**Background**
A plant operator's emergency team needs a tracked disaster response robot to go into damaged reactor buildings ahead of people. It drives through dark, wet, dusty rooms and up stairwells. It sends back pictures and readings, and it brings back a dust sample. Radio fades behind thick walls, so the main link is a thin data tether.

**Goals**
- Climb and descend wet stairs of 45° with 200 mm risers, and cross single steps of 300 mm.
- Drive at 1 m/s on level floor.
- Survive a 100 mm drop off a step.
- Carry 500 m of tether, and pay it out and take it in at driving speed without dragging it.
- Carry an air sampler, dosimeter, hydrogen meter, thermometer and lamps, and see ahead and behind from at least 800 mm above the floor.
- Work for 3 hours on one charge, moving for a fifth of that time.
- Hold its place on a stair when the stop button is pressed or the power fails.
- Let gloved hands change the batteries without disturbing the wiring.

**Constraints**
- Running gear at most 550 mm wide.
- Length at most 1,000 mm at its shortest, for stair landings, and 1,200 mm at its longest.
- Height at most 1,200 mm.
- Mass at most 60 kg equipped, for four people to carry.
- The lower body is hosed down after use. Equipment above it must stand splashes.
- The tether comes wound on spools 190 mm across and 125 mm high.
- Six robots a year.
- Parts and assembly at most €60,000 a robot, with at most €15,000 of tooling for the whole series.

## Design

**Always two stair noses under it**

The stair sets the layout. At 45° with 200 mm risers the noses lie 283 mm apart, and the robot should always rest on at least two. A plain track with 570 mm between axles would do that and fit the landing, but its nose is only 146 mm high and would meet a 300 mm step as a wall. So I take 530 mm between axles and add four flippers, small pivoting tracks of 240 mm from axle to tip. Laid flat they stretch the support to 1,010 mm, which is three noses. Front flippers alone would give 770 mm, enough for two, but nothing could then lower the tail off a 300 mm step.

Narrow tracks beside a central hull would leave a wide bare belly to hang on the noses. So each track is a 165 mm belt wrapped round the hull itself, with only 37 mm between the two belts. The price is a flat hull, 360 x 396 x 114 mm, and belts that slide on acetal strips with a friction of about 0.25.

At 50 kg on the 45° stair each side pulls 173 N for the slope and 43 N for friction. On a 63.7 mm pitch radius that is 13.8 N m. At the brief's 60 kg it would be 16.6 N m. I aimed at 50 kg, because the motor that fits inside the axle stops short of the higher figure. The parts come to about 54 kg, which asks 14.9 N m.

**Two drives in one axle**

Batteries and boards fill the hull, so the drives go into the pulleys. A fixed aluminium tube of 96 mm bore carries a flipper motor on the axis and, at the rear, a 30 mm track motor 31.5 mm off it. The left track motor lies above the axis and the right one below, so their tails pass each other.

The track motor gives 0.225 N m in free air. Through a 28:1 head and a 20:62 internal gear, at 80%, that is 0.225 x 28 x 3.1 x 0.8 = 15.6 N m, up to about 0.75 m/s. On the level 1.2 m/s needs 15,600 rpm, under the motor's unloaded 17,000. At the 22 N m peak the teeth carry 473 N, about 130 MPa at their roots, which C45 steel takes. A bridge with its own bearing holds the pinion's free end.

A flipper works hardest when tucked under the hull to lift one end. The tips then stand 290 mm from the other axle and carry 490 x 265 / 290 = 448 N, or 54 N m each. A 0.064 N m motor, a 6.6:1 head and a 160:1 strain wave set give a steady 43 N m at 63%, with the set rated at 40 and 92 at its peak, so such lifts must be short. All six of these motors have spring brakes.

The drop would go straight into that reducer. Fifty-four kilograms falling 100 mm is 53 J, or 13 J a flipper. Urethane pads between the reducer and the flipper shaft give about 9° at 92 N m. Carried on in a straight line to 125 N m, they take 13 J, with nothing to spare. That is over the set's 92 N m peak, so the drive still needs the clutch named below.

Each pulley turns on a thin bearing of 101.6 x 114.3 mm inboard and a 60 x 78 mm one outboard. The outboard outer ring turns under a standing load, so it is pressed into a separate aluminium barrel on the bench. The inner ring then slides on, and no pressing force passes through the balls. The pulley hub also drives the flipper belt through a lantern of 40 bars, as many as the pulley has teeth, so all belts run at one speed and no wires enter the flippers.

Each main belt is its own tension spring. Its polyester carcass takes 100 kN per unit strain and is fitted 0.2% long, for 200 N a strand. Both axle units at one end hang on a carrier that swings on a pin, and one screw moves the axle 0.8 mm each way.

**A tether that must not drag**

A turning spool would need a slip ring in the data line. I keep the spool still and send a winding head round it, driven at 0.6 N m and 400 rpm. Even on the bare 64 mm barrel that takes in 1.3 m/s. A fixed sun gear, a small reducer and two belts rock the guide once in 150 turns. A sprung arm behind the mast holds the tether up, and its angle tells the winder when to pay out. The arm swivels 40° each way to follow corners.

A channel beam on two posts carries the deck and doubles as cable duct. A mast of 20 mm slotted profile carries the two wide-angle cameras. The sampler draws through a short hose behind its filter and blows out through a longer one, away from the inlet.

**Six a year**

The tooling limit rules out castings and moulded covers. Plates are laser-cut, and carriers and frames are milled from 6061. Hubs and acetal pulleys are turned, and the pulleys hobbed. Odd-shaped covers and blocks are printed in nylon powder. Only the belts need moulds, and one mould serves both main belts. Motors, strain wave sets, bearings, seals, connectors, cameras and meters are bought.

Motor leads pass through ferrules of 14 mm bore in the carriers into the sealed hull. Five trunk cables rise through one gland to the deck box. The stop switch opens a separate armed line that feeds the brake coils, so the brakes close whatever the motors feed back.

The hull is built first, then the axle units, pulleys, strips, main belts and flippers, then the deck, winder and mast, and last the board trays, packs and side covers. The four packs slide off fixed docks through the side windows, after seven screws a side. Belt tension is set from outside. A new main belt, however, means taking off both flippers and their pulley hubs on that side.

**Check against the brief**

- Stairs of 45°: to be tested. The torque suffices up to 56 kg before the drag of seals and flipper belts, which must be measured: at 54 kg only 0.7 N m is left for it, and more would need a higher gear ratio. The motor's rating is for free air, but it sits in a closed drum. Its thermistor must limit long climbs. Tipping isn't reckoned yet: with the flippers flat the lowest nose can lie only 505 - 283 = 222 mm behind the middle, so the centre of gravity's height must be worked out and stay under that.
- 300 mm step: to be tested. An upright flipper of 190 mm would have its tip's middle only 73 + 190 = 263 mm up, and under the edge it would have to climb the riser by grip alone. To bring the middle above the edge takes more than 227 mm, and the length allows 253. At 240 mm the middle stands 313 mm up, above the edge. Tucked under the hull the flippers ask 54 N m each at 50 kg and 58 at 54 kg, over the drive's steady 43 but under the set's 92 N m peak; the motor's heat in such short lifts must be checked.
- 1 m/s: the gearing gives 1.2 m/s; to be tested under load.
- 100 mm drop: missed. The 13 J a flipper holds only if all four land together, and even that uses up the pads. Off a step one pair can land first and take up to 26.5 J each, against the pads' 13 J. Before release, room must be found for a slipping clutch between reducer and flipper shaft that keeps the torque under the set's 92 N m peak. The model has no such clutch.
- Tether: 500 m carried on the 190 x 125 mm spool, and 1.3 m/s on the emptiest spool, so met for speed. Each turn of the head puts a twist into the tether and takes it out on the way back; handling is to be tested. If the guide jams, its belt skips.
- Instruments and lamps: met, all have places. Camera height: met, about 905 mm at the lenses for the 800 asked, though the tether arm stands in part of the rear view; how much it hides must be worked out.
- 3 hours: to be tested. The packs hold 29.6 V x 11.4 Ah = 337 Wh. Electronics, lamps and the air pump take 62 W, or 186 Wh. Level driving for 36 minutes takes about 115 Wh more. The 36 Wh left must cover converter losses, brake coils, flippers and winder, still to be added up. Much stair work would shorten the time.
- Holding on a stair: to be tested with the brakes. At 54 kg each track motor's brake must hold 187 N x 0.0637 m / 86.8 = 0.14 N m, which its order must specify.
- Battery change: met for the wiring, since the leads stay in the hull; to be tried with gloves.
- Width: met, 490 mm over the flippers' screws against 550. The tether arm at full swing reaches about 330 mm from the centreline, beyond the tracks.
- Length: met, about 895 mm with flippers upright (limit 1,000) and 1,174 mm with them flat (limit 1,200).
- Height: met, 1,044 mm of 1,200.
- Mass: not shown yet. The parts' volumes give about 54 kg of the 60 allowed, before cables. That puts at least 8% on the loads reckoned at 50 kg, and comes near the 56 kg where the stair torque ends. Every added kilogram eats stair torque. It must be weighed.
- Water: to be tested. Only the hull and the axle units are sealed; the deck box has a gasket and sealed plugs. The modem, meters, pump, radio, cameras, lamps, stop switch and the tether arm's potentiometer have no splash rating yet; each needs one, or a cover.
- Cost and tooling: not costed; quotes must be set against €60,000 and €15,000 before release. Laser-cut, turned and printed parts, and moulds for belts alone, serve them.

Two weak spots remain. Front and rear flippers of one side reach 644 mm on a 530 mm wheelbase, so they cannot both fold flat and the computer must keep them apart. Between the belts the pulleys' guide flanges clear a hard floor by only 7.5 mm, and the axle carriers by 11 mm. Trials on rubble must show whether they need a skid.

design.py (build123d, millimetres) builds the pieces and their assembly, and ends with product, the parts list, where each made piece names the folder of its shop programs. Its other words: bodies: what moves as one, the first standing still; joins: how the copies of a body hold; joints: a tree, each at 0 in the pose drawn; stops: copies that meet at the end of a range; loops: pins that close a linkage; couples: gears, screws, belts and cables; rolls: how it runs on the floor; springs: their two ends; cables: drawn only; order: each copy with the way it comes from, and how far; show: about six seconds of the product at work; along: threaded on before the wire is fixed; yearly: how many are made in a year; spec: the ratings, loads, sizes and flows of such a product; drives: what moves each axis; tolerances: datums, sizes and fits that matter, by piece. Part 1 of 8:

FILE: design.py
"""Quince 2, a tracked disaster response robot: two main tracks, four flippers, tether winder, sensor mast and dust sampler.

x is the robot's left, -y is forward, z is up. Pieces of an axle unit or a flipper have their z along the axle, counted from the robot's middle.
"""
import functools
import math

from build123d import *


# ---- Pose
FRONT_LIFT, REAR_LIFT = 13.5, 19.5  # flippers above level
HEAD_TURN = 85  # winding head, from +x
ARM_SWING = 14  # tension arm on its swivel, toward the robot's right

# ---- Tracks
AXLE_Z, WHEELBASE = 73, 530
BELT_PITCH = 10  # T10 teeth on all track belts
TOOTH_BASE, TOOTH_TIP, TOOTH_HIGH, BELT_LAND = 5.3, 3.5, 2.5, 0.93  # the land lies inside the cords
CORD_T, CORD_EDGE = 0.6, 2  # the woven band on each belt's pitch line, and the rubber over its outboard edge
FACING_T = 0.3  # the nylon fabric on the teeth
PULLEY_TEETH, PULLEY_D = 40, 125.45  # T10, 40 teeth
PULLEY_HOB, PULLEY_SHIFT, PULLEY_BACKLASH = 3, 1.15, 1.4  # its grooves are cut with a gear hob
PULLEY_PITCH_R = PULLEY_TEETH * BELT_PITCH / (2 * math.pi)
BELT_IN, BELT_WIDE, BELT_BACK_R = 18.5, 165, 67
LUG_ROWS, LUG_COLUMNS, LUG_WIDE, LUG_BASE, LUG_TOP = 34, 5, 29, 13, 10

# ---- Hull
HULL_X, HULL_Y, HULL_HALF = 180, 198, 57  # half width, half length, half height
SKIN, BULKHEAD_T, FRAME_T = 2.28, 9.53, 12.7
WALL_HALF, WALL_X = HULL_HALF - SKIN, HULL_X - FRAME_T
FLOOR_Z, ROOF_Z = AXLE_Z - HULL_HALF, AXLE_Z + WALL_HALF
BULKHEAD_Y = HULL_Y - BULKHEAD_T / 2
END_SCREW_X, SIDE_SCREW_X, SIDE_SCREW_Y = (-150, -44, 44, 150), WALL_X + 5, (-135, -45, 45, 135)
STRIP_FROM, STRIP_T, STRIP_SCREW_X, STRIP_OVER, STRIP_TIP = 37, 3, (75, 128), 6, (24, 30, 6)  # each tip: radius, angle, straight
STRIP_GUIDE_X, STRIP_GUIDE_Y, STRIP_SLOT, STRIP_REBATE = (48, SIDE_SCREW_X), 65, 3, 1.6  # a strip grows by 1 in 30 K
SLIDE_SHOULDER, SLIDE_HEAD, SLIDE_THREAD = (5, 1.5), (9, 1.2), 7  # its shoulder screws leave it 0.1 of play
CORNER_SCREW_Z = 40
BULKHEAD_POCKETS, BULKHEAD_POCKET_HALF, BULKHEAD_WEB = ((50, 98), (104, 152)), 41, 2.5
DOOR_HALF, DOOR_LOW, DOOR_HIGH, DOOR_T = 172, -43, 53, 1.9  # heights from the axles
GASKET_T, GASKET_WIDE, GASKET_ROOM = 2, 3.3, 1.3  # squeezed by 35% when the cover seats on metal
WINDOW_HALF, WINDOW_LOW, WINDOW_HIGH = 152, -38, 43
DOOR_SCREWS = [(x, y) for x in (-163, 163) for y in (-33, 41)]
DOOR_TOP_SCREWS = [(x, 49.5) for x in (-82, 0, 82)]  # they keep the thin cover on its gasket
HINGE_LONG, HINGE_T, HINGE_HOLES, HINGE_LOW, HINGE_HIGH = 190, 0.8, (-75, 0, 75), -50, -33
FILM_T, DOOR_TAB = 0.5, (40, -27, 58)  # clear film; the cover's tab: wide, from, to
GUARD_T, GUARD_R = 3, 66.5
KEEL_T, KEEL_HALF, KEEL_SCREW_Y, KEEL_TOP_Y = 9.53, 140, 120, (-120, 0, 120)
CARRIER_T, CARRIER_R, CARRIER_SHOULDER, FOOT_GAP = 19.05, 62, 45.5, 2
HULL_END = WHEELBASE / 2 - HULL_Y  # from an axle to its bulkhead
CARRIER_FOOT = HULL_END - FOOT_GAP
CARRIER_PIVOT, CARRIER_PIN, KNUCKLE_D, EAR_HALF = (58.5, -48.5), (8, 70), 16, 18.4  # each carrier swings on a pin below and behind its axle
FIX_X, CARRIER_SPIGOT = 26.5, (9, 4.5)  # the pin's two eyes stand in the bulkhead, and the deck post is screwed on above them
HORN_T, HORN_TOP, TAKE_UP = 10, 80.5, 3  # the gap behind the carrier's horn is set from 1 to 5, which moves the axle by 0.8 each way
JACK_UP, JACK_D, JACK_TIP, JACK_NOSE, JACK_LONG, JACK_HEAD = 72, 12, 9.8, 3, 20, (13, 4.5)  # the hollow adjusting screw in the horn, M12
CABLE_LANES, CABLE_BORE, FERRULE_D, FERRULE_LONG, FERRULE_SEAT = (11.8, 35), 14, 16, 24, 10  # the bore passes a motor's plugs
POST_T, POST_HALF, POST_FOOT, POST_NOTCH, POST_SCREW_UP, POST_BOLT_X = 12.7, 17, (35, 38.5, 56), (21, 11, 47.5), 45, 10.5  # the deck post; its foot: half width, from, to; its notch: two half widths, top
BUMPER_T, BUMPER_ANGLE, BUMPER_SCREW = 4, 36, 10
GLAND_Y, GLAND_D, GROMMET_D, TRUNK_D, TRUNK_PCD = -94, 25, 20, 5, 10.4  # five trunks pass the gland, M25 x 1.5

# ---- Batteries and boards
PACK = (145, 90, 50)
PACK_Y, DOCK, DOCK_Z, DOCK_NOSE, DOCK_FLANGE, DOCK_HOLES = 45.25, (24, 20), 70, (17, 13, 9), (16, 38, 3), ((4, -14), (-4, 14))  # each pack slides onto a dock on the keel
PACK_X, SHELF_T, SHELF_STAND, SHELF_SCREW_X, SHELF_SCREW_Y = 27.5, 1.9, 18, (42, 150), 108
RUNNER_FROM, RUNNER_Y, RUNNER_T, RUNNER_HIGH, RUNNER_SCREW_X = 30, 91, 9.53, 54, (45, 145)
SHELF_Z = FLOOR_Z + SHELF_STAND
TRAY_FROM, TRAY_X, TRAY_Y, TRAY_T, BOARD_STAND, BOARD_T = 5.5, 160, 150, 1.9, 5, 1.6
TAB_WIDE, TAB_LONG, TAB_SCREW, CAP_HALF, KEEL_CAP_T = 16, 13, 10, 9.5, 3.04
TRAY_Z = SHELF_Z + SHELF_T + RUNNER_HIGH
KEEL_TOP = TRAY_Z + TRAY_T + 0.4  # the trays' inner edges slide under the keel's cap
BOARD_Z = TRAY_Z + BOARD_STAND
BOARD_EDGE = 4  # screws from a board's edges
DRIVER, POWER, COMPUTER, NET_HUB, VIDEO = (100, 80), (92, 110), (145, 105), (58, 80), (64, 70)
DRIVER_AT = [(112, -99, 90), (112, 99, 90), (-112, 99, -90)]  # front flippers, left track and rear flipper, right ones: x, y, turn
POWER_AT, COMPUTER_AT, NET_HUB_AT, VIDEO_AT = (100, 0, 90), (-84, -8), (-124, -108), (-50, -113)
CONVERTER_AT, EAR_SCREW = (-53, -69.5), 36
# The heavy plugs lie flat and face the keel, so that each tray passes its window with all plugs in
DRIVER_PLUGS = {"motor A": (-21, 28), "motor B": (21, 28), "supply": (0, 26.5), "hall A": (-45.5, 23.5), "hall B": (45.5, 23.5), "sense A": (-45.5, 9.5), "sense B": (45.5, 9.5), "bus in": (-30, -35), "bus out": (30, -35)}
POWER_PLUGS = {"front": (-36, 41.5), "left packs": (-18, 41.5), "right": (0, 41.5), "right packs": (18, 41.5), "left": (36, 41.5),
               "computer": (-30, -48), "network": (-20, -48), "bus": (-6, -48), "video": (7, -48), "deck": (23, -48), "switches": (41, -30)}
POWER_HOLES, XT60_PITCH = [(i * 42, y) for i in (-1, 1) for y in (1, -51)], 7.2

# ---- Axle unit
FLANGE_Z, FLANGE_T, FLANGE_D, FLANGE_PCD, SPIGOT_D = CARRIER_T / 2, 4, 124, 113, 100
TUBE_RING, TUBE_RING_SEAT, HUB_RING, HUB_RING_Z, BARREL_RING, BARREL_RING_Z = (100, 1.5), 2.1, (75, 2), 179, (91, 2), 165  # O-rings, bore and cord; each is squeezed by about 20%
TUBE_BORE, TUBE_D, MOTOR_Z, WALL_Z = 96, 100, 86, 91
SLIM_BEARING, SLIM_Z, SLIM_SEAL_Z = (101.6, 114.3, 6.35), 23, 16
HOUSING_D, HOUSING_PCD, HOUSING_STEP, HOUSING_WAIST, HOUSING_END = 88, 79, 124, 68, 181.5
MAIN_BEARING, MAIN_Z, MAIN_PRESS, MAIN_SHOULDER, MAIN_END_GAP = (60, 78, 10), 164.5, 0.04, 74, 0.1  # 6812; its outer ring is pressed, and lies between two metal shoulders
MOTOR_PCD, MOTOR_PILOT, MOTOR_SHAFT = 24, 16, 9
MOTOR_D, TRACK_HEAD_D, MOTOR_SADDLE = 30, 32, (27, 7, 38.1)  # the saddle: from x, from z, long
GEAR_MODULE, PINION_TEETH, RING_TEETH, GEAR_BACKLASH = 1.5, 20, 62, 0.1
PINION_X = GEAR_MODULE * (RING_TEETH - PINION_TEETH) / 2
PINION_Z, PINION_LONG, PINION_COLLAR, PINION_WIDE, RING_Z, RING_WIDE, RING_D, RING_TIP_R = 91.7, 10.5, 1.5, 8.6, 93.2, 10, 112.5, 45.2
RING_FACE, RING_RELIEF, RING_ROOT_R = 7.7, 97, 0.8  # the internal gear's teeth: wide, the bore behind them, and their round roots
PINION_BEARING, BRIDGE_D, BRIDGE_TOP, BRIDGE_WIDE, BRIDGE_POST = (9, 17, 5), 23, 107.8, 8, (33.8, 21.2)  # 689
KEY, KEY_LONG, KEY_HUB = 3, 10, 1.4  # DIN 6885 A
WAVE_D, WAVE_W, WAVE_PCD, WAVE_PITCH_D, WAVE_BOSS, WAVE_BORE, WAVE_OUT_PCD, WAVE_HUB, WAVE_PROUD = 70, 7.5, 62, 50.8, 32, 16, 24, 20.9, 4.7  # strain wave set, size 20
WAVE_RATIO, WAVE_Z, WAVE_OUT_Z, WAVE_BOSS_T = 160, 115.5, 136.8, 4.3
CORE_BEARING, CORE_BEARING_Z = (35, 47, 7), 139.3
BLADE_T, CORE_D, CORE_FROM, CORE_TO, ABSORBER_D, SLEEVE_FROM, SLEEVE_LONG, SQUEEZE = 10, 44, 150.2, 176, 40.6, 151, 25, 0.2
CUP_D, CUP_BORE, CUP_FROM, CUP_FLOOR, CUP_TO, MAGNET_SEAT, MAGNET_T = 52, 45, 150.6, 177, 181, 48, 4
VANE_T, VANE_TIP_R, VANE_ROOT_R, SLEEVE_CORE, SLEEVE_LEAD = 8, 9, 4.2, (9.8, 10.9, 3.5), 1  # each lobe of a sleeve is drilled: x, y, across
SENSOR_Z, SENSOR_D, SENSOR_ANGLE = CUP_FROM + MAGNET_T / 2, 8, 120
PULLEY_FROM, PULLEY_TEETH_FROM, PULLEY_WEB, PULLEY_TO, PULLEY_BORE, PULLEY_COLLAR, HUB_BARREL, HUB_PCD = 32, 48, 143, 184, 113, 119, 95, 107
BARREL_FROM, BARREL_MOUTH, BARREL_PCD, BARREL_GAP = 161.5, 79, 87, 0.5  # the hub barrel, and the room behind it in the pulley
INNER_FLANGE, INNER_BARREL, INNER_BORE, INNER_RING, INNER_RING_Z = (15.5, 18), 120, 101, (109, 2), 43.5  # the inner hub
INNER_SCREW_Z, INNER_THREAD, MOUTH_BORE, MOUTH_TO = 37, 4.2, 114, 40.5  # its screws lie on the wet side of the O-ring, in a wider bore, so that their holes don't cut it
HUB_FLANGE_D, HUB_FLANGE_T, HUB_JOURNAL, HUB_D, HUB_FLATS, HUB_END, HUB_BORE, HUB_CLIP_ROOM = 131, 3, 45, 40, 37, 233, 68, 3
SHAFT_BEARING, SHAFT_BEARING_Z, SHAFT_SEAL = (20, 32, 7), (183, 213), (20, 32, 5)  # 6804
SHAFT_SEAL_Z, SHAFT_SHOULDER_Z, SHAFT_SQUARE, FLIPPER_HUB_D = 222.5, 228.5, 14, 30

# ---- Flipper
FLIPPER_LONG, FLIPPER_TEETH, FLIPPER_LUGS = 240, 91, 19  # upright, the tip's middle stands above a 300 mm step
LANTERN_BARS = PULLEY_TEETH  # so that flipper belts and main belts run at one speed
ROOT_PITCH_R, TIP_PITCH_R = LANTERN_BARS * BELT_PITCH / (2 * math.pi), 73
FLIPPER_SLANT = math.degrees(math.asin((TIP_PITCH_R - ROOT_PITCH_R) / FLIPPER_LONG))
FLIPPER_BELT_Z, FLIPPER_BELT_WIDE, FLIPPER_BACK, FLIPPER_LUG = 200.5, 25, 2.2, 9
LANTERN_Z, LANTERN_WIDE, DISC_T, DISC_D, PIN_D = 197, 32, 3.04, 131, 3
PEG_R, PEG_PROUD, DISC_WINDOW = 60.7, 0.3, (25, 53, 10, 21)  # the lantern's pegs in its discs; each window: from, to, and its half angles there
CAGE_BARS_D, CAGE_BORE, CAGE_RING, CAGE_SHIFT, CAGE_BACKLASH = 117, 108, 6, 0.65, 0.3  # the lantern's bars stand on a ring in their middle
ARM_Z, ARM_T, ARM_WIDE, ARM_RING, ARM_BUSH = 188.5, 6.35, 36, 60, 50
PLATE_Z, PLATE_T, PLATE_SQUARE, CAP, CAP_T = 234, 6.35, 21, 24, 1.9
PLATE_OUTLINE = [(-26, 0), (15, -57), (220, -65), (269, 0), (220, 65), (15, 57)]
SPACER_SCREWS, SPACER_WIDE, TENSION_SLOT = (78, 106), 20, 3
FLIPPER_GAP = PLATE_Z - ARM_Z - ARM_T
GUIDE_AT, GUIDE_LONG, GUIDE_WIDE, GUIDE_SCREWS, GUIDE_SCREW_IN, LIP_T, LIP_OVER = 115, 126, 16, (-53, 0, 53), 11.5, 1.9, 5
TIP_Z, TIP_WIDE, TIP_FLANGE, TIP_HUB, TIP_RECESS = 198, 30, 145, 34, 124
TIP_TREAD = 2 * (TIP_PITCH_R - BELT_LAND - TOOTH_HIGH)  # the belt's teeth run on it
TIP_BEARING, TIP_SEAT, TIP_WEB_D = (12, 21, 5), 7, 18  # 6801
WEIGHT_D, WEIGHT_T, WEIGHT_PCD, SPOKES, SPOKE_SET_BACK = 116, 14, 80, 9, 7

# ---- Deck
BEAM_Z, BEAM_HIGH, BEAM_WIDE, BEAM_WALL, BEAM_FLOOR, BEAM_FROM, BEAM_TO = 155, 20, 70, 10, 5, -302, 280
BEAM_SCREW_X = (BEAM_WIDE - BEAM_WALL) / 2
DECK_T, DECK_X, DECK_FROM, DECK_TO = 9.53, 55, -200, 287
DECK_UNDER = BEAM_Z + BEAM_HIGH
DECK_Z = DECK_UNDER + DECK_T
BOX_SCREW_Y, DECK_SCREW_Y = (-178, -132), (55, 205)
BAR, BAR_LONG, BAR_SCREW = 18, 152, 55
BOX, BOX_Y, BOX_WALL, LID_T = (124, 148, 59), -125, 3, 3
BOX_DRIVER_Y, BOX_STAND, BOX_BLOCK_Y, FEEDER_Z, MAIN_AT, EYE_POST_Y, EYE_POST, LID_SCREW = -155, 6, -66, 214, (50, -106), -88, 70, 7
STOP_Y, STOP_UP = -100, 25  # the stop switch stands in the box's right wall
SOCKET_PITCH, SOCKET_ROW, SOCKET_D, SOCKET_HIGH, SOCKET_DEEP, SOCKET_HEX, SOCKET_COLLAR = 21, -66, 12, 12, 14, 15, 3  # M12 connectors, IEC 61076-2, crowd the lid
PLUG_RING, PLUG_D, PLUG_HIGH, PLUG_KNEE, PLUG_ANGLE, PLUG_BOOT = (15, 4, 16), 13, 46, 21, 45, (7, 11)  # a plug's ring: across, from, to; its boot: across at the tip, long
STRAIGHT_LEADS = {"pump": (-2, 0, 3), "gas meter": (-1, 0, 3), "lamps": (-1, 1, 3), "front camera": (1, 1, 3), "dosimeter": (1, 2, 3)}  # each lead's column and row on the lid, and its diameter
ANGLED_LEADS, ANGLED_TURNS = {"spool camera": (-2, 2, 3), "under camera": (-1, 3, 3), "tension arm": (0, 3, 3)}, (90, 90, 60)
NETWORK_LEADS = {"rear wide camera": (0, 0, 5), "front wide camera": (1, 0, 5), "radio": (2, 0, 4)}
DUCT_LEADS, DUCT_R, FLOOR_ENTRY_D = {"winder": (4, 0), "modem supply": (3, 54), "thermometer": (3, 126), "modem": (4, 180)}, 11.5, 32  # across, and angle round the trunks
LID_GASKET, LID_GROOVE = (1.4, 1.5), (2, 1)  # wide and high
GAS_METER, GAS_METER_Y = (110, 44, 78), 25
MODEM, MODEM_Y = (80, 118, 50), 121
THERMOMETER, THERMOMETER_AT = (150, 72, 60), (5, 249)
UNIT_SCREW_X, WINDER_LEAD_Y = {"gas": 44, "modem": 15, "thermometer": 44}, 195
PROFILE, RAIL_CELLS, RAIL_LONG = 20, 4, 100  # 20 mm slotted profile, slot 5
SAMPLER_Y, BED, BED_RIB, BED_SCREW = -251, (76, 96, 3), (30, 9), 43
PUMP, PUMP_PORT = (140, 67, 84), (-56, -24)
BED_Z = DECK_UNDER + PROFILE
STAND_T, STAND_WIDE, STAND_SCREW = 5, 92, 30
FILTER_D, FILTER_LONG, FILTER_Z, SADDLE, SADDLE_SCREW = 70, 100, 340, (44, 9.53), 16
HOSE_D, HOSE_BORE, HOSE_RISE, HOSE_R, HOSE_LEAN, HOSE_LONG = 8, 5, 11, 35, 56, 32  # the long hose stands free and leads the exhaust away
SILENCER_D, SILENCER_LONG, EXHAUST_BARB = 13, 38, 5.4
SUCTION_X, SUCTION_D, SUCTION_BORE, ELBOW_D, BARB_D, BARB_LONG = -58, 13, 8, 12, 8.4, 11  # a short hose behind the filter holder joins it to the pump

# ---- Winder; the head's x points from the spool's axis to its leg
SPOOL_Y, SPOOL_D, SPOOL_FLANGE, SPOOL_TOP, SPOOL_BARREL, COIL_D, COIL_WAIST, SPOOL_PIN_R = 143, 190, 10, 384, 64, 130, 116, 42
COIL_RINGS, COIL_RIDGE = 36, 0.6
SPOOL_COLLAR = (62, 6.4)
STAGE_T, STAGE_PILLAR, STAGE_PILLAR_X, STAGE_PILLAR_Y = 4.76, 70, 48, (58, 186)
STAGE_Z = DECK_Z + STAGE_PILLAR
SPOOL_Z = STAGE_Z + STAGE_T
WINDER_POST_D, WINDER_POST_TOP, WINDER_FLANGE, WINDER_FLANGE_PCD = 47, 391, (68, 6), 58
WINDER_FACE_Z, WINDER_PCD, WINDER_PILOT, WINDER_SHAFT, WINDER_FLAT = 368, 28, 22, 8, 3  # 36 mm planetary gearmotor
HEAD_BEARING, HEAD_BEARING_Z, HEAD_BEARING_WAY, SPINDLE_TOP, SPINDLE_FLAT, SPINDLE_PLAY = (12, 21, 5), (372.7, 384.7), 18, 411.5, 5.2, 0.2  # two 6801 in the post carry the head
SUN_TEETH, PLANET_TEETH, SUN_WIDE = 44, 22, 6  # module 1
PLANET_X = -(SUN_TEETH + PLANET_TEETH) / 2
HEAD_Z, HEAD_T, HEAD_HALF, HEAD_FROM, HEAD_HUB_D, HEAD_HUB_PCD = 404, 3.04, 22, -46, 34, 26
HEAD_TOP = HEAD_Z + HEAD_T
REDUCER, REDUCER_SCREW, REDUCER_RATIO = (20.4, 18), 8, 100  # strain wave unit, size 5
LEVEL_BELT, DROP_BELT = (20, 40, 121.8, 152), (20, 30, 64.9, 90)  # GT2: teeth of both pulleys, centres, teeth of the belt
GT2_HUB, GT2_LONG, GT2_MID, LEVEL_PULLEY_Z = 7, 16, 11.5, 425.5
MITRE_X, MITRE_Z, MITRE_TEETH, MITRE_MODULE, MITRE_BACK = PLANET_X + LEVEL_BELT[2], 409, 20, 0.8, 16
GEAR_BLOCK_FROM, GEAR_BLOCK_LOW, GEAR_BLOCK_FLOOR, GEAR_BLOCK_SCREWS = 70, 391.5, 399.5, [(x, y) for x in (76, 92) for y in (-16.5, 16.5)]
LEG_X, LEG_T, LEG_HALF, LEG_SCREW, LEG_WINDOW = 106, 7.94, 21, (16.5, 397.5), (32, 37, 372.5)  # the window: wide, high, z
CRANK_Z, CRANK_R, CRANK_D = MITRE_Z - DROP_BELT[2], 10, 27  # the guide swings 30 degrees each way and sweeps 91 of the spool's 105
ROCKER_BASE, ROCKER_SLOPE, ROCKER_X, ROCKER_T, ROCKER_WIDE, ROCKER_STRAIGHT, ROCKER_BEND, ROCKER_END = 20, 18, 98.3, 3.04, 13, 48, 32, 60
COVER_FROM, COVER_TO, COVER_HALF, COVER_TOP, COVER_WALL, COVER_SKIRT, COVER_NOTCH, COVER_HOOD, COVER_POINT = -64, 134, 27.5, 445, 2, 398, 415, 348, 322
COVER_SEAM, CLIP_ALONG, CLIP = (396, 0.8, 0.5), 18, (10, 0.6, 9)  # the seam round the hood: z, wide, deep; the feed tube's clip: wide, thick, from tube to screw
COVER_BLOCK, COVER_BLOCK_HOLLOW, COVER_SCREW_X, COVER_SCREW_Z = (18, 62, 430), (14, 418.5), (24, 56), 424
BALANCE_TO, BALANCE_SLOT, BALANCE_SCREWS = -14.5, 11.2, [(x, y) for x in (-40, -22) for y in (-17.5, 17.5)]
EYELET_THROAT, EYELET_R, EYELET_D, EYELET_SHANK = 3, 4, 14.5, (8, 3.3)  # polished ceramic trumpets, wherever the tether turns without a sheave
FEED_D, FEED_Y, FEED_LOW, FEED_LUG, FEED_DROP, FEED_LEAN, FEED_LONG = 8, 35, (112, 361), (374, 16), 37, 27, 132

# ---- Mast
MAST_Y, MAST_TOP = -13, 997
FOOT, FOOT_T, FOOT_LONG, FOOT_SCREW_X, FOOT_SCREW_Z, FOOT_PIN_Z, FOOT_PIN = (45, 75), 6.35, 28, (27, 45), (25, 52), (12, 68), (4, 32)
RADIO, RADIO_Z, RADIO_PLATE, RADIO_SCREW_X, RADIO_SLOT_SCREW = (100, 24, 138), 382, (84, 84, 4.76), 32, 28
SPOOL_EYE, EYE_BRACKET_T = (54, 624), 3.04  # the small camera that watches the spool
TIE_Z, TIE_BAND = (565, 690), (1, 3.6)
LAMP, LAMP_Z = (66, 22, 14), (850, 829)
CAMERA_TILT, CAMERA_Z, CAMERA_BACK, CAMERA_SCREW_X = 22, 934, 38.5, 33
CAMERA_CASE, CAMERA_T, CAMERA_TAB = ((84, -10), (44, 33)), 18, (70, 14, 3, 7)  # its pear-shaped case, two circles: across and height; each side tab: reach, height, thick, deep at its tip
LENS_UP, LENS_NECK, LENS_D, LENS_FROM, LENS_RIM, LENS_TO = -6, 27, 58, 40, 56, 63
CHEEK_T, CHEEK_R, CHEEK_HALF, CHEEK_FLANGE, CHEEK_BOLT, CHEEK_SLANT = 3.04, 4, 46, 41, 25, (30, 19)
DOSE_BOX, DOSE_BOX_Y, DOSE_PLATE_T, DOSE_WALL, DOSE_SCREW = (116, 120, 44), -6, 3.04, 2.5, 6
DOSIMETER_AT, DOSE_EYE_AT, UNDER_EYE_AT, DIAL_LAMP_AT = (-24, 0), (32, 18), (36, -24), (10, -22)
DOSE_PLUG_Y, DOSE_PORT_Z, DOSE_PORT_D = -15, 22, 8  # the plug in the box's left side, and the button in its back

# ---- Tension arm; its x runs down the boom from the pivot, its y stands square on that
PIVOT_Y, PIVOT_Z, BOOM_SLOPE, BAR_OPEN, BAR_TRAVEL = 172, 644, 31, 35, 25
BOOM_UP, BOOM_END, BOOM_BOLTS, GUSSET_BOLTS, GUSSET_Z, GUSSET_T = 20, -52, (-88, -64), (-195, -172), (748, 783), 3.04
ROOT_WIDE, ROOT_SLOT, ROOT_PULLEY = 30, 12.6, (0, -35)
SWIVEL_X, SWIVEL_TRAVEL, SWIVEL_FROM, SWIVEL_NECK, NOSE_R, NOSE_LOW, NOSE_TOP = -34, 40, -100, -48, 10, 7, 32  # the arm swings each way under the boom's nose, and follows the tether round corners
SWIVEL_SHOULDER, SWIVEL_THREAD, SWIVEL_NUT, SWIVEL_WASHER, WAVE_WASHER, WAVE_ROOM, KNUCKLE_R = (8, 40), 11, (6, 10, 5.2), (8.4, 16, 1.6), (8.4, 16, 0.5), 0.7, 13  # ISO 7379, 4032 and 7089, DIN 137
ROOT_OUTLINE = [(SWIVEL_X, -18), (SWIVEL_X, 32), (12, 32), (22, 6), (40, -12), (40, -60), (-20, -60), (-38, -40)]
SHEAVE_D, SHEAVE_GROOVE, SHEAVE_WIDE, SHEAVE_SLOT, SHEAVE_PIN = 26, 20.6, 8, 8.6, 4
LINE_UP, LOWER_TUBE, LOWER_BEAM, LOWER_BEAM_UP, LOWER_BOLTS = -24, (22, 268), (18, 320), -47, (30, 300)
TAIL_BLOCK, TAIL_WIDE, TAIL_PULLEYS = (254, 364), 26, ((285, -13), (334, -13))
TAIL_SEAT, TAIL_DROOP, TAIL_LONG = 14, (100, 36), 50  # the springy tail tube hangs under its own weight: radius and angle, then straight
UPPER_ROD, UPPER_PULLEY, LEVER_WIDE, LEVER_R, LEVER_END = (52, 286), (282, -26), 12, 21, 80
UPPER_D, LOWER_D, TUBE_WALL, GLUE_GAP = 10, 12, 1, 0.2
SPRING_FROM, SPRING_TO, SPRING_UP, SPRING_D, SPRING_WIRE, SPRING_FREE, SPRING_COILS = -94, -8, 40, 11, 1.4, 68, 36
STOP_R, STOP_ANGLE, PIVOT_BEARING, POT_SCREW_R = 15, 200, (6, 13, 5), 14.5  # 686
HOOP_D, HOOP_X, HOOP_START, HOOP_RISE, HOOP_BENDS, HOOP_FOOT = 4, 25, (5, 16), 86, ((360, 23), (130, 125), (560, 32)), -76
HOOP_SOCKET, TIE = 14, (64, 10, 3)
HOOP_TIES = ((1, 2), (1, 68), (2, 8))  # bend and angle along it
STAR = (26, 16, 12, 6)  # the tail star: across, hub, long, fins

# ---- Fits, on the diameter
PRESS, LIGHT_PRESS, WARM_PRESS, PLASTIC_PRESS, REAMED_PRESS, SLIP, PLASTIC_SLIP = 0.02, 0.01, 0.06, 0.08, 0.07, 0.02, 0.12

# ---- Threads: pitch, clearance hole
METRIC = {2: (0.4, 2.4), 3: (0.5, 3.4), 4: (0.7, 4.5), 5: (0.8, 5.5), 6: (1, 6.6)}
UP, DOWN = (0, 0, 1), (0, 0, -1)
TAPPING_PILOT = 2.3  # for a 2.9 screw that cuts its own thread in nylon
ON_FLOOR = (Align.CENTER, Align.CENTER, Align.MIN)
CUT = Mode.SUBTRACT
EDGE_BREAK = 0.3  # on plates that are too long to tumble


# ======== Features that many pieces use
def sin(angle):
    return math.sin(math.radians(angle))


def cos(angle):
    return math.cos(math.radians(angle))


def polar(r, angle):
    return r * cos(angle), r * sin(angle)


def facing(at, way=UP):
    """A place on a face; way points out of the metal, as a screw's head does."""
    return Plane(origin=at, z_dir=way).location


def on_face(points, z, way=UP):
    return [facing((x, y, z), way) for x, y in points]


def bolt_circle(count, pcd, start=0, centre=(0, 0)):
    return [(centre[0] + pcd / 2 * cos(start + 360 * k / count), centre[1] + pcd / 2 * sin(start + 360 * k / count)) for k in range(count)]


def corners(size, edge=0, centre=(0, 0)):
    return [(centre[0] + i * (size[0] / 2 - edge), centre[1] + j * (size[1] / 2 - edge)) for i in (-1, 1) for j in (-1, 1)]


def half_section(points):
    """The face that is revolved about z, from corners (diameter, z) or (diameter, z, chamfer)."""
    spots, outline = [Vector(p[0] / 2, 0, p[1]) for p in points], []
    for k, p in enumerate(points):
        near = (spots[k - 1], spots[(k + 1) % len(spots)])
        outline += [spots[k] + (n - spots[k]).normalized() * p[2] for n in near] if len(p) > 2 else [spots[k]]
    return Face(Wire.make_polygon(outline))


def block(x0, x1, y0, y1, z0, z1, mode=Mode.ADD):
    with Locations(((x0 + x1) / 2, (y0 + y1) / 2, (z0 + z1) / 2)):
        Box(abs(x1 - x0), abs(y1 - y0), abs(z1 - z0), mode=mode)


def boss(d, z0, z1, at=((0, 0),), mode=Mode.ADD):
    with Locations(*[(x, y, z0) for x, y in at]):
        Cylinder(d / 2, z1 - z0, align=ON_FLOOR, mode=mode)


def slab(size, r, z=0, at=(0, 0), mode=Mode.ADD):
    """A block with rounded upright edges that stands on z."""
    with BuildSketch(Plane.XY.offset(z), mode=Mode.PRIVATE) as flat:
        with Locations(at):
            RectangleRounded(size[0], size[1], r)
    extrude(flat.sketch, size[2], dir=UP, mode=mode)


def hole(places, d, depth):
    with Locations(*places):
        Cylinder(d / 2, depth, align=(Align.CENTER, Align.CENTER, Align.MAX), mode=CUT)


def shaped_hole(places, points):
    with Locations(*places):
        add(Solid.revolve(half_section(points), 360, Axis.Z), mode=CUT)


def cut_square(across_flats, z0, z1):
    with BuildSketch(Plane.XY.offset(z0), mode=Mode.PRIVATE) as waste:
        Circle(across_flats)
        Rectangle(across_flats, across_flats, mode=CUT)
    extrude(waste.sketch, z1 - z0, dir=UP, mode=CUT)


def clearance_hole(places, size, depth):
    hole(places, METRIC[size][1], depth)


def countersunk_hole(places, size, depth):
    d, head = METRIC[size][1], 2.24 * size + 0.1
    shaped_hole(places, [(0, 0), (head, 0), (d, (d - head) / 2), (d, -depth), (0, -depth)])


def blind_hole(places, d, depth):
    shaped_hole(places, [(0, 0), (d, 0), (d, -depth), (0, -depth - 0.3 * d)])


def tapped_hole(places, size, depth):
    """A blind thread; the drill goes three pitches further."""
    core, floor = size - METRIC[size][0], depth + 3 * METRIC[size][0]
    shaped_hole(places, [(0, 0), (size, 0), (size, -depth), (core, -depth), (core, -floor), (0, -floor - 0.3 * core)])


def flat_face(points):
    return Face(Wire.make_polygon([(x, y, 0) for x, y in points]))


def gear_outline(module, teeth, tip_r, root_r, backlash, first=0):
    """Involute teeth of 20 degrees; first is the angle of one tooth's middle."""
    pitch_r = module * teeth / 2
    base_r = pitch_r * cos(20)

    def half(r):
        press = math.acos(min(base_r / r, 1))
        return math.degrees((math.pi * module / 2 - backlash) / (2 * pitch_r) + math.tan(math.radians(20)) - math.radians(20) - math.tan(press) + press)

    low, edges = max(base_r, root_r), []
    flank = (low, (low + tip_r) / 2, tip_r) if low - root_r > 0.2 else (root_r, (root_r + tip_r) / 2, tip_r)
    for k in range(teeth):
        mid, step = first + 360 * k / teeth, 360 / teeth
        for way in (-1, 1):
            edges.append(Edge.make_three_point_arc(*[polar(r, mid + way * half(r)) for r in flank]))
            if flank[0] > root_r:
                edges.append(Edge.make_line(polar(root_r, mid + way * half(low)), polar(low, mid + way * half(low))))
        edges.append(Edge.make_three_point_arc(*[polar(tip_r, mid + way * half(tip_r)) for way in (-1, 0, 1)]))
        edges.append(Edge.make_three_point_arc(*[polar(root_r, a) for a in (mid + half(flank[0]), mid + step / 2, mid + step - half(flank[0]))]))
    return Face(Wire(edges))


def cut_teeth(module, teeth, wide):
    with BuildSketch(mode=Mode.PRIVATE) as gaps:
        Circle(module * teeth)
        add(gear_outline(module, teeth, module * (teeth / 2 + 1), module * (teeth / 2 - 1.25), GEAR_BACKLASH), mode=CUT)
    extrude(gaps.sketch, wide, dir=UP, mode=CUT)


class BeltLoop:
    """The pitch line round a wheel at the origin and a second one along x; s counts from the far side of the first."""

    def __init__(self, r1, r2, centres):
        self.r1, self.r2, self.centres = r1, r2, centres
        self.slant = math.asin((r2 - r1) / centres)
        self.first, self.run = r1 * (math.pi / 2 - self.slant), centres * math.cos(self.slant)
        self.length = 2 * (self.first + self.run + r2 * (math.pi / 2 + self.slant))

    def point(self, s, out):
        s = (s + self.length / 2) % self.length - self.length / 2
        side, s = math.copysign(1, s), abs(s)
        along = min(max(s - self.first, 0), self.run)
        turn = min(s, self.first) / self.r1 + max(s - self.first - self.run, 0) / self.r2
        share = along / self.run
        r = self.r1 + share * (self.r2 - self.r1) + out
        return share * self.centres - r * math.cos(turn), side * r * math.sin(turn)

    def line(self, out):
        a, b = self.first, self.first + self.run
        return Wire([Edge.make_three_point_arc(*[self.point(s, out) for s in (-a, 0, a)]), Edge.make_line(self.point(a, out), self.point(b, out)),
                     Edge.make_three_point_arc(*[self.point(s, out) for s in (b, self.length / 2, -b)]), Edge.make_line(self.point(-b, out), self.point(-a, out))])

    def toothed(self, teeth, tooth):
        """The line round teeth whose half outline is (along, out)."""
        outline = [(-u, h) for u, h in tooth] + tooth[::-1]
        return Wire.make_polygon([self.point(k * self.length / teeth + u, h) for k in range(teeth) for u, h in outline])

    def band(self, back, teeth, tooth):
        """The belt's side face, with a smooth back."""
        return Face(self.line(back), [self.toothed(teeth, tooth)])

    def lug(self, s, low, high, base, top):
        (x, y), (nx, ny) = self.point(s, 0), self.point(s, 1)
        nx, ny = nx - x, ny - y
        return flat_face([(x + h * nx + u * ny, y + h * ny - u * nx) for u, h in ((-base / 2, low), (base / 2, low), (top / 2, high), (-top / 2, high))])


TRACK_TOOTH = [(TOOTH_BASE / 2, -BELT_LAND), (TOOTH_TIP / 2, -BELT_LAND - TOOTH_HIGH)]
RUBBER_TOOTH = [(along - 0.7 * FACING_T, out + FACING_T) for along, out in TRACK_TOOTH]  # under the facing


def profile_section(cells=1):
    """Outline and bores of the slotted profile, its cells side by side along x."""
    half, slot = PROFILE / 2, [(-2.6, 0), (-2.6, 1.8), (-5.8, 1.8), (-5.8, 2.9), (-2.4, 6.3), (2.4, 6.3), (5.8, 2.9), (5.8, 1.8), (2.6, 1.8), (2.6, 0)]
    middles, wide = [PROFILE * (k - (cells - 1) / 2) for k in range(cells)], cells * half
    side = [(0.8 - wide, -half), *[(m + u, v - half) for m in middles for u, v in slot], (wide - 0.8, -half), (wide, 0.8 - half), *[(wide - v, u) for u, v in slot], (wide, half - 0.8)]
    return side + [(-x, -y) for x, y in side], [(m, 0) for m in middles]


PROFILE_BORE = 4.2


def profile_face(cells=1):
    outline, bores = profile_section(cells)
    return Face(Wire.make_polygon(outline), [Wire.make_circle(PROFILE_BORE / 2, Plane((x, y, 0))) for x, y in bores])


# ======== Hull
SKIN_SCREWS = [(x, j * BULKHEAD_Y) for j in (-1, 1) for x in END_SCREW_X] + [(i * SIDE_SCREW_X, y) for i in (-1, 1) for y in SIDE_SCREW_Y]
STRIP_FIXED, STRIP_FREE = ([(x, j * BULKHEAD_Y) for x in STRIP_SCREW_X] for j in (-1, 1))
STRIP_INNER, STRIP_OUTER = ([(x, j * STRIP_GUIDE_Y) for j in (-1, 1)] for x in STRIP_GUIDE_X)
STRIP_SLOTS = STRIP_FREE + STRIP_INNER + STRIP_OUTER
STRIP_SCREWS, STRIP_NUTS = ([(i * x, y) for i in (1, -1) for x, y in row] for row in (STRIP_FIXED + STRIP_FREE + STRIP_OUTER, STRIP_INNER))
SHELF_HOLES, RUNNER_HOLES = ([(x, j * y) for x in row for j in (-1, 1)] for row, y in ((SHELF_SCREW_X, SHELF_SCREW_Y), (RUNNER_SCREW_X, RUNNER_Y + RUNNER_T / 2)))
SHELF_SCREWS = [(i * x, y) for i in (1, -1) for x, y in SHELF_HOLES]
KEEL_SCREWS, KEEL_TOP_SCREWS = [(0, -KEEL_SCREW_Y), (0, KEEL_SCREW_Y)], [(0, y) for y in KEEL_TOP_Y]
CONVERTER_SCREWS = [(CONVERTER_AT[0] + i * EAR_SCREW, CONVERTER_AT[1]) for i in (-1, 1)]
CLINCH_D, HEAD_ROOM = 4.2, 8.5


def hull_skin():
    with BuildSketch() as skin:
        RectangleRounded(2 * HULL_X, 2 * HULL_Y - 0.6, 1)
        with Locations(*SKIN_SCREWS):
            Circle(METRIC[4][1] / 2, mode=CUT)
        with Locations(*STRIP_SCREWS):
            Circle(METRIC[3][1] / 2, mode=CUT)
        with Locations(*STRIP_NUTS):
            Circle(CLINCH_D / 2, mode=CUT)
    return skin.sketch


def make_floor():
    with BuildPart() as floor:
        extrude(hull_skin(), SKIN)
        clearance_hole(on_face(KEEL_SCREWS, SKIN), 4, SKIN)
        hole(on_face(SHELF_SCREWS, SKIN), CLINCH_D, SKIN)
    return floor.part


def make_roof():
    with BuildPart() as roof:
        extrude(hull_skin(), SKIN)
        hole(on_face([(0, GLAND_Y)], SKIN), GLAND_D + 0.3, SKIN)
    return roof.part


@functools.cache
def make_slide_strip():  # the belt's teeth slide on z = 0, and both tips bend away from them; it is fast at one end, and free to grow under six shoulder screws
    half, (r, angle, tip) = HULL_Y + STRIP_OVER, STRIP_TIP
    slots = ((STRIP_SLOTS, SLIDE_SHOULDER[0] + 0.4, STRIP_T), (STRIP_SLOTS, SLIDE_HEAD[0] + 1, STRIP_REBATE), ([(x, y) for x, y in SKIN_SCREWS if x > 0], HEAD_ROOM, STRIP_T))
    with BuildPart() as strip:
        for j, x in ((1, STRIP_FROM), (-1, HULL_X)):
            extrude(Plane(origin=(x, j * half, 0), x_dir=(0, j, 0), z_dir=(j, 0, 0)) * bent_angle(STRIP_T, r, half, tip, angle), HULL_X - STRIP_FROM, dir=(j, 0, 0))
        for places, wide, deep in slots:
            with BuildSketch():
                with Locations(*places):
                    SlotCenterToCenter(STRIP_SLOT, wide, rotation=90)
            extrude(amount=deep, mode=CUT)
        countersunk_hole(on_face(STRIP_FIXED, 0, DOWN), 3, STRIP_T)
    return strip.part


CABLE_WAYS = [(0, j * y) for y in CABLE_LANES for j in (-1, 1)]
EYE_SEATS, POST_HOLES = ([(i * FIX_X, y) for i in (-1, 1)] for y in (CARRIER_PIVOT[1], POST_SCREW_UP))


@functools.cache
def make_bulkhead():  # z = 0 is the outer face
    mid = BULKHEAD_T / 2
    with BuildPart() as wall:
        block(-WALL_X, WALL_X, -WALL_HALF, WALL_HALF, 0, BULKHEAD_T)
        with BuildSketch(Plane.XY.offset(BULKHEAD_T)):
            for x0, x1 in BULKHEAD_POCKETS:
                with Locations(((x0 + x1) / 2, 0), (-(x0 + x1) / 2, 0)):
                    RectangleRounded(x1 - x0, 2 * BULKHEAD_POCKET_HALF, 8)
        extrude(amount=BULKHEAD_WEB - BULKHEAD_T, mode=CUT)
        clearance_hole(on_face(EYE_SEATS + POST_HOLES, BULKHEAD_T), 6, BULKHEAD_T)
        hole(on_face(EYE_SEATS, 0, DOWN), CARRIER_SPIGOT[0], CARRIER_SPIGOT[1] + 0.3)
        hole(on_face(CABLE_WAYS, BULKHEAD_T), GROMMET_D, BULKHEAD_T)
        for j in (-1, 1):
            tapped_hole([facing((x, j * WALL_HALF, mid), (0, j, 0)) for x in END_SCREW_X], 4, 9)
            tapped_hole([facing((x, j * WALL_HALF, mid), (0, j, 0)) for x, y in STRIP_SCREWS if y == BULKHEAD_Y], 3, 8)
            tapped_hole([facing((j * WALL_X, y, mid), (j, 0, 0)) for y in (-CORNER_SCREW_Z, CORNER_SCREW_Z)], 4, 9)
    return wall.part


@functools.cache
def make_cable_ferrule():  # fast in the carrier; it slides in the bulkhead's grommet when the belts are set
    return cut_tube(FERRULE_D, (0, FERRULE_LONG))


UPPER_CORNER_SCREWS, LOWER_CORNER_SCREWS = ([(i * BULKHEAD_Y, j * CORNER_SCREW_Z) for i in (1, -1)] for j in (1, -1))
HINGE_SCREWS, HINGE_RIVETS = ([(x, y) for x in HINGE_HOLES] for y in (HINGE_LOW, HINGE_HIGH))
DOOR_MID, DOOR_SIZE = (DOOR_LOW + DOOR_HIGH) / 2, (2 * DOOR_HALF, DOOR_HIGH - DOOR_LOW)
DOOR_SEAT, WINDOW_R = FRAME_T - DOOR_T, 8
WINDOW_MID, WINDOW_SIZE = (WINDOW_LOW + WINDOW_HIGH) / 2, (2 * WINDOW_HALF, WINDOW_HIGH - WINDOW_LOW)

@functools.cache
def make_side_frame():  # z = 0 is the inner face; packs and board trays slide out through its window
    with BuildPart() as frame:
        block(-HULL_Y, HULL_Y, -WALL_HALF, WALL_HALF, 0, FRAME_T)
        slab((DOOR_SIZE[0] + 1, DOOR_SIZE[1] + 1, DOOR_T), 5.5, DOOR_SEAT, (0, DOOR_MID), CUT)
        chamfer(frame.edges().group_by(Axis.Z)[-1], EDGE_BREAK)
        ledge = GASKET_WIDE + 0.3
        slab((WINDOW_SIZE[0] + 2 * ledge, WINDOW_SIZE[1] + 2 * ledge, GASKET_ROOM), WINDOW_R + ledge, DOOR_SEAT - GASKET_ROOM, (0, WINDOW_MID), CUT)
        with BuildSketch():
            with Locations((0, WINDOW_MID)):
                RectangleRounded(*WINDOW_SIZE, WINDOW_R)
        extrude(amount=FRAME_T, mode=CUT)
        clearance_hole(on_face(UPPER_CORNER_SCREWS + LOWER_CORNER_SCREWS, FRAME_T), 4, FRAME_T)
        tapped_hole(on_face(DOOR_SCREWS, DOOR_SEAT), 4, 7.2)
        tapped_hole(on_face(DOOR_TOP_SCREWS, DOOR_SEAT), 3, 7)
        tapped_hole(on_face(HINGE_SCREWS, FRAME_T), 3, 6)
        for j, deep in ((-1, 9), (1, 7)):
            tapped_hole([facing((x, j * WALL_HALF, SIDE_SCREW_X - WALL_X), (0, j, 0)) for x in SIDE_SCREW_Y], 4, deep)
            tapped_hole([facing((y, j * WALL_HALF, x - WALL_X), (0, j, 0)) for x, y in STRIP_OUTER], 3, 6)
    return frame.part


@functools.cache
def make_side_cover():
    with BuildPart() as cover:
        with BuildSketch():
            with Locations((0, DOOR_MID)):
                RectangleRounded(*DOOR_SIZE, 5)
        extrude(amount=DOOR_T)
        clearance_hole(on_face(DOOR_SCREWS, DOOR_T), 4, DOOR_T)
        clearance_hole(on_face(DOOR_TOP_SCREWS, DOOR_T), 3, DOOR_T)
        hole(on_face(HINGE_RIVETS, DOOR_T), 3.1, DOOR_T)
    return cover.part


@functools.cache
def make_cover_gasket():  # closed-cell EPDM sponge; all the cover's screws lie outside it
    with BuildPart() as gasket:
        with BuildSketch():
            with Locations((0, WINDOW_MID)):
                RectangleRounded(WINDOW_SIZE[0] + 2 * GASKET_WIDE, WINDOW_SIZE[1] + 2 * GASKET_WIDE, WINDOW_R + GASKET_WIDE)
                RectangleRounded(*WINDOW_SIZE, WINDOW_R, mode=CUT)
        extrude(amount=GASKET_T)
    return gasket.part


@functools.cache
def make_cover_tab():  # the cover is pulled open by it
    wide, low, high = DOOR_TAB
    with BuildPart() as tab:
        slab((wide, high - low, FILM_T), 10, at=(0, (low + high) / 2))
        hole(on_face(DOOR_TOP_SCREWS[1:2], FILM_T), 7, FILM_T)
    return tab.part


PACK_PAD, TOP_PAD = (170, 34, 6.35), (15, 170, 4.76)  # soft closed-cell EPDM sponge, ASTM D1056 2A1, squeezed by 0.75


def foam_pad(size):
    with BuildPart() as pad:
        with BuildSketch():
            RectangleRounded(size[0], size[1], 3)
        extrude(amount=size[2])
    return pad.part


@functools.cache
def make_cover_pad():  # presses the packs against the shelf's stop
    return foam_pad(PACK_PAD)


@functools.cache
def make_tray_pad():  # presses the packs down on the shelf
    return foam_pad(TOP_PAD)


@functools.cache
def make_pulley_guard():  # about its screw; it keeps stones from between belt and pulley
    axle = (WHEELBASE / 2 - BULKHEAD_Y, CORNER_SCREW_Z)
    with BuildPart() as guard:
        with BuildSketch() as flat:
            Polygon((-19, -16), (28, -16), (28, 30), (-1, 30), (-19, 2), align=None)
            with Locations(axle):
                Circle(GUARD_R, mode=CUT)
            fillet(flat.vertices(), 1.5)
        extrude(amount=GUARD_T)
        clearance_hole([facing((0, 0, GUARD_T))], 4, GUARD_T)
    return guard.part


KEEL_HIGH = KEEL_TOP - FLOOR_Z - SKIN
KEEL_DOCK_HOLES = [(j * PACK_Y + i * y, DOCK_Z + z - FLOOR_Z - SKIN) for j in (-1, 1) for i in (-1, 1) for y, z in DOCK_HOLES]


def make_keel():
    with BuildPart() as keel:
        with BuildSketch():
            with Locations((0, KEEL_HIGH / 2)):
                RectangleRounded(2 * KEEL_HALF, KEEL_HIGH, 2)
                with GridLocations(2 * PACK_Y, 0, 3, 1):
                    RectangleRounded(72, KEEL_HIGH - 30, 10, mode=CUT)
        extrude(amount=KEEL_T)
        hole(on_face(KEEL_DOCK_HOLES, KEEL_T), 3, KEEL_T)  # tapped M3
        tapped_hole([facing((y, 0, KEEL_T / 2), (0, -1, 0)) for x, y in KEEL_SCREWS], 4, 9)
        tapped_hole([facing((y, KEEL_HIGH, KEEL_T / 2), (0, 1, 0)) for x, y in KEEL_TOP_SCREWS], 3, 7.5)
    return keel.part


def make_keel_cap():  # holds the trays' inner edges down
    with BuildPart() as cap:
        slab((2 * CAP_HALF, 2 * KEEL_HALF + 2, KEEL_CAP_T), 2)
        clearance_hole(on_face(KEEL_TOP_SCREWS, KEEL_CAP_T), 3, KEEL_CAP_T)
    return cap.part


def bent_angle(t, r, first, second, angle=90):
    """The end face of a bent strip: the first leg lies on y = 0 from x = -first, and at x = 0 it bends up into the second."""
    def spot(radius, a, on=0):
        return radius * sin(a) + on * cos(a), r + t - radius * cos(a) + on * sin(a)
    edges = [Edge.make_line((-first, 0), (-first, t)), Edge.make_line(spot(r, angle, second), spot(r + t, angle, second))]
    for radius in (r, r + t):
        edges += [Edge.make_line((-first, r + t - radius), spot(radius, 0)), Edge.make_three_point_arc(*[spot(radius, a) for a in (0, angle / 2, angle)]),
                  Edge.make_line(spot(radius, angle), spot(radius, angle, second))]
    return Face(Wire(edges))


@functools.cache
def make_battery_shelf():  # its upturned edge stops the packs
    half, r = SHELF_SCREW_Y + 6, 2
    with BuildPart() as shelf:
        extrude(Plane(origin=(PACK_X + r - 2.1, -half, 0), x_dir=(-1, 0, 0), z_dir=(0, 1, 0)) * bent_angle(SHELF_T, r, WALL_X - PACK_X - 2, 14), 2 * half, dir=(0, 1, 0))
        clearance_hole(on_face(SHELF_HOLES + RUNNER_HOLES, SHELF_T), 3, SHELF_T)
    return shelf.part


@functools.cache
def make_tray_runner():  # two stand on each shelf: the packs slide between them and the tray on them
    long, middle = TRAY_X - RUNNER_FROM, ((RUNNER_FROM + TRAY_X) / 2, RUNNER_HIGH / 2)
    with BuildPart() as runner:
        slab((long, RUNNER_HIGH, RUNNER_T), 3, at=middle)
        slab((long - 28, RUNNER_HIGH - 24, RUNNER_T), 8, at=middle, mode=CUT)
        tapped_hole([facing((x, 0, RUNNER_T / 2), (0, -1, 0)) for x in RUNNER_SCREW_X], 3, 7.5)
        tapped_hole([facing((TRAY_X, RUNNER_HIGH - TAB_SCREW, RUNNER_T / 2), (1, 0, 0))], 3, 7.5)
    return runner.part


def board_holes(size, at=(0, 0)):
    return corners(size, BOARD_EDGE, at)


def board_place(x, y, turn=0):
    return Pos(x, y, BOARD_Z) * Rot(0, 0, turn)


BOARDS = [(board_holes(DRIVER), at) for at in DRIVER_AT] + [(POWER_HOLES, POWER_AT)] + [(board_holes(size), at) for size, at in ((COMPUTER, COMPUTER_AT), (NET_HUB, NET_HUB_AT), (VIDEO, VIDEO_AT))]
BOARD_SCREWS = [tuple((board_place(*at) * Pos(x, y)).position)[:2] for holes, at in BOARDS for x, y in holes]
TAB_HOLES = [facing((TRAY_X + TRAY_T, j * (RUNNER_Y + RUNNER_T / 2), TRAY_T + TAB_SCREW), (1, 0, 0)) for j in (-1, 1)]


def board_tray(side):
    """A drawer, upside down; two screws through its tabs hold it, and it slides out through the side cover with its boards."""
    def own(points):
        return on_face([(side * x, -side * y) for x, y in points if side * x > 0], TRAY_T)

    r = 2
    with BuildPart() as tray:
        with BuildSketch() as flat:
            with Locations((TRAY_FROM, 0)):
                Rectangle(TRAY_X - r - TRAY_FROM, 2 * TRAY_Y, align=(Align.MIN, Align.CENTER))
            fillet(flat.vertices(), 5)
        extrude(amount=TRAY_T)
        for y in (-RUNNER_Y, RUNNER_Y + TAB_WIDE):
            extrude(Plane(origin=(TRAY_X - r, y, 0), x_dir=(1, 0, 0), z_dir=(0, -1, 0)) * bent_angle(TRAY_T, r, 1, TAB_LONG), TAB_WIDE, dir=(0, -1, 0))
        clearance_hole(TAB_HOLES, 3, TRAY_T)
        hole(own(BOARD_SCREWS + CONVERTER_SCREWS), CLINCH_D, TRAY_T)
    return tray.part


def make_left_tray():
    return board_tray(1)


def make_right_tray():
    return board_tray(-1)


def bare_board(size, holes=None):
    with BuildPart() as board:
        with BuildSketch():
            Rectangle(*size)
        extrude(amount=BOARD_T)
        hole(on_face(holes or board_holes(size), BOARD_T), 3.2, BOARD_T)
    return board.part


@functools.cache
def make_driver_board():  # two brushless channels, their brakes and sensors, on the CAN bus
    return bare_board(DRIVER)


def make_power_board():  # a fuse and a soft-starting switch for each driver board, and converters to 12 V and 5 V
    return bare_board(POWER, POWER_HOLES)


FLANGE_HOLES = bolt_circle(6, FLANGE_PCD, 90)
POST_TOP = BEAM_Z - AXLE_Z
BUMPER_SCREWS = [facing((*polar(CARRIER_R + BUMPER_T, 180 + a), FLANGE_Z), (*polar(1, 180 + a), 0)) for a in (-BUMPER_SCREW, BUMPER_SCREW)]
FERRULE_SEATS, FERRULE_SEAT_D = [facing((CARRIER_FOOT, y, FLANGE_Z), (1, 0, 0)) for x, y in CABLE_WAYS], FERRULE_D + 0.1
HORN_BACK = HULL_END - POST_T - TAKE_UP
HORN_FACE = facing((HORN_BACK - HORN_T, JACK_UP, FLANGE_Z), (-1, 0, 0))
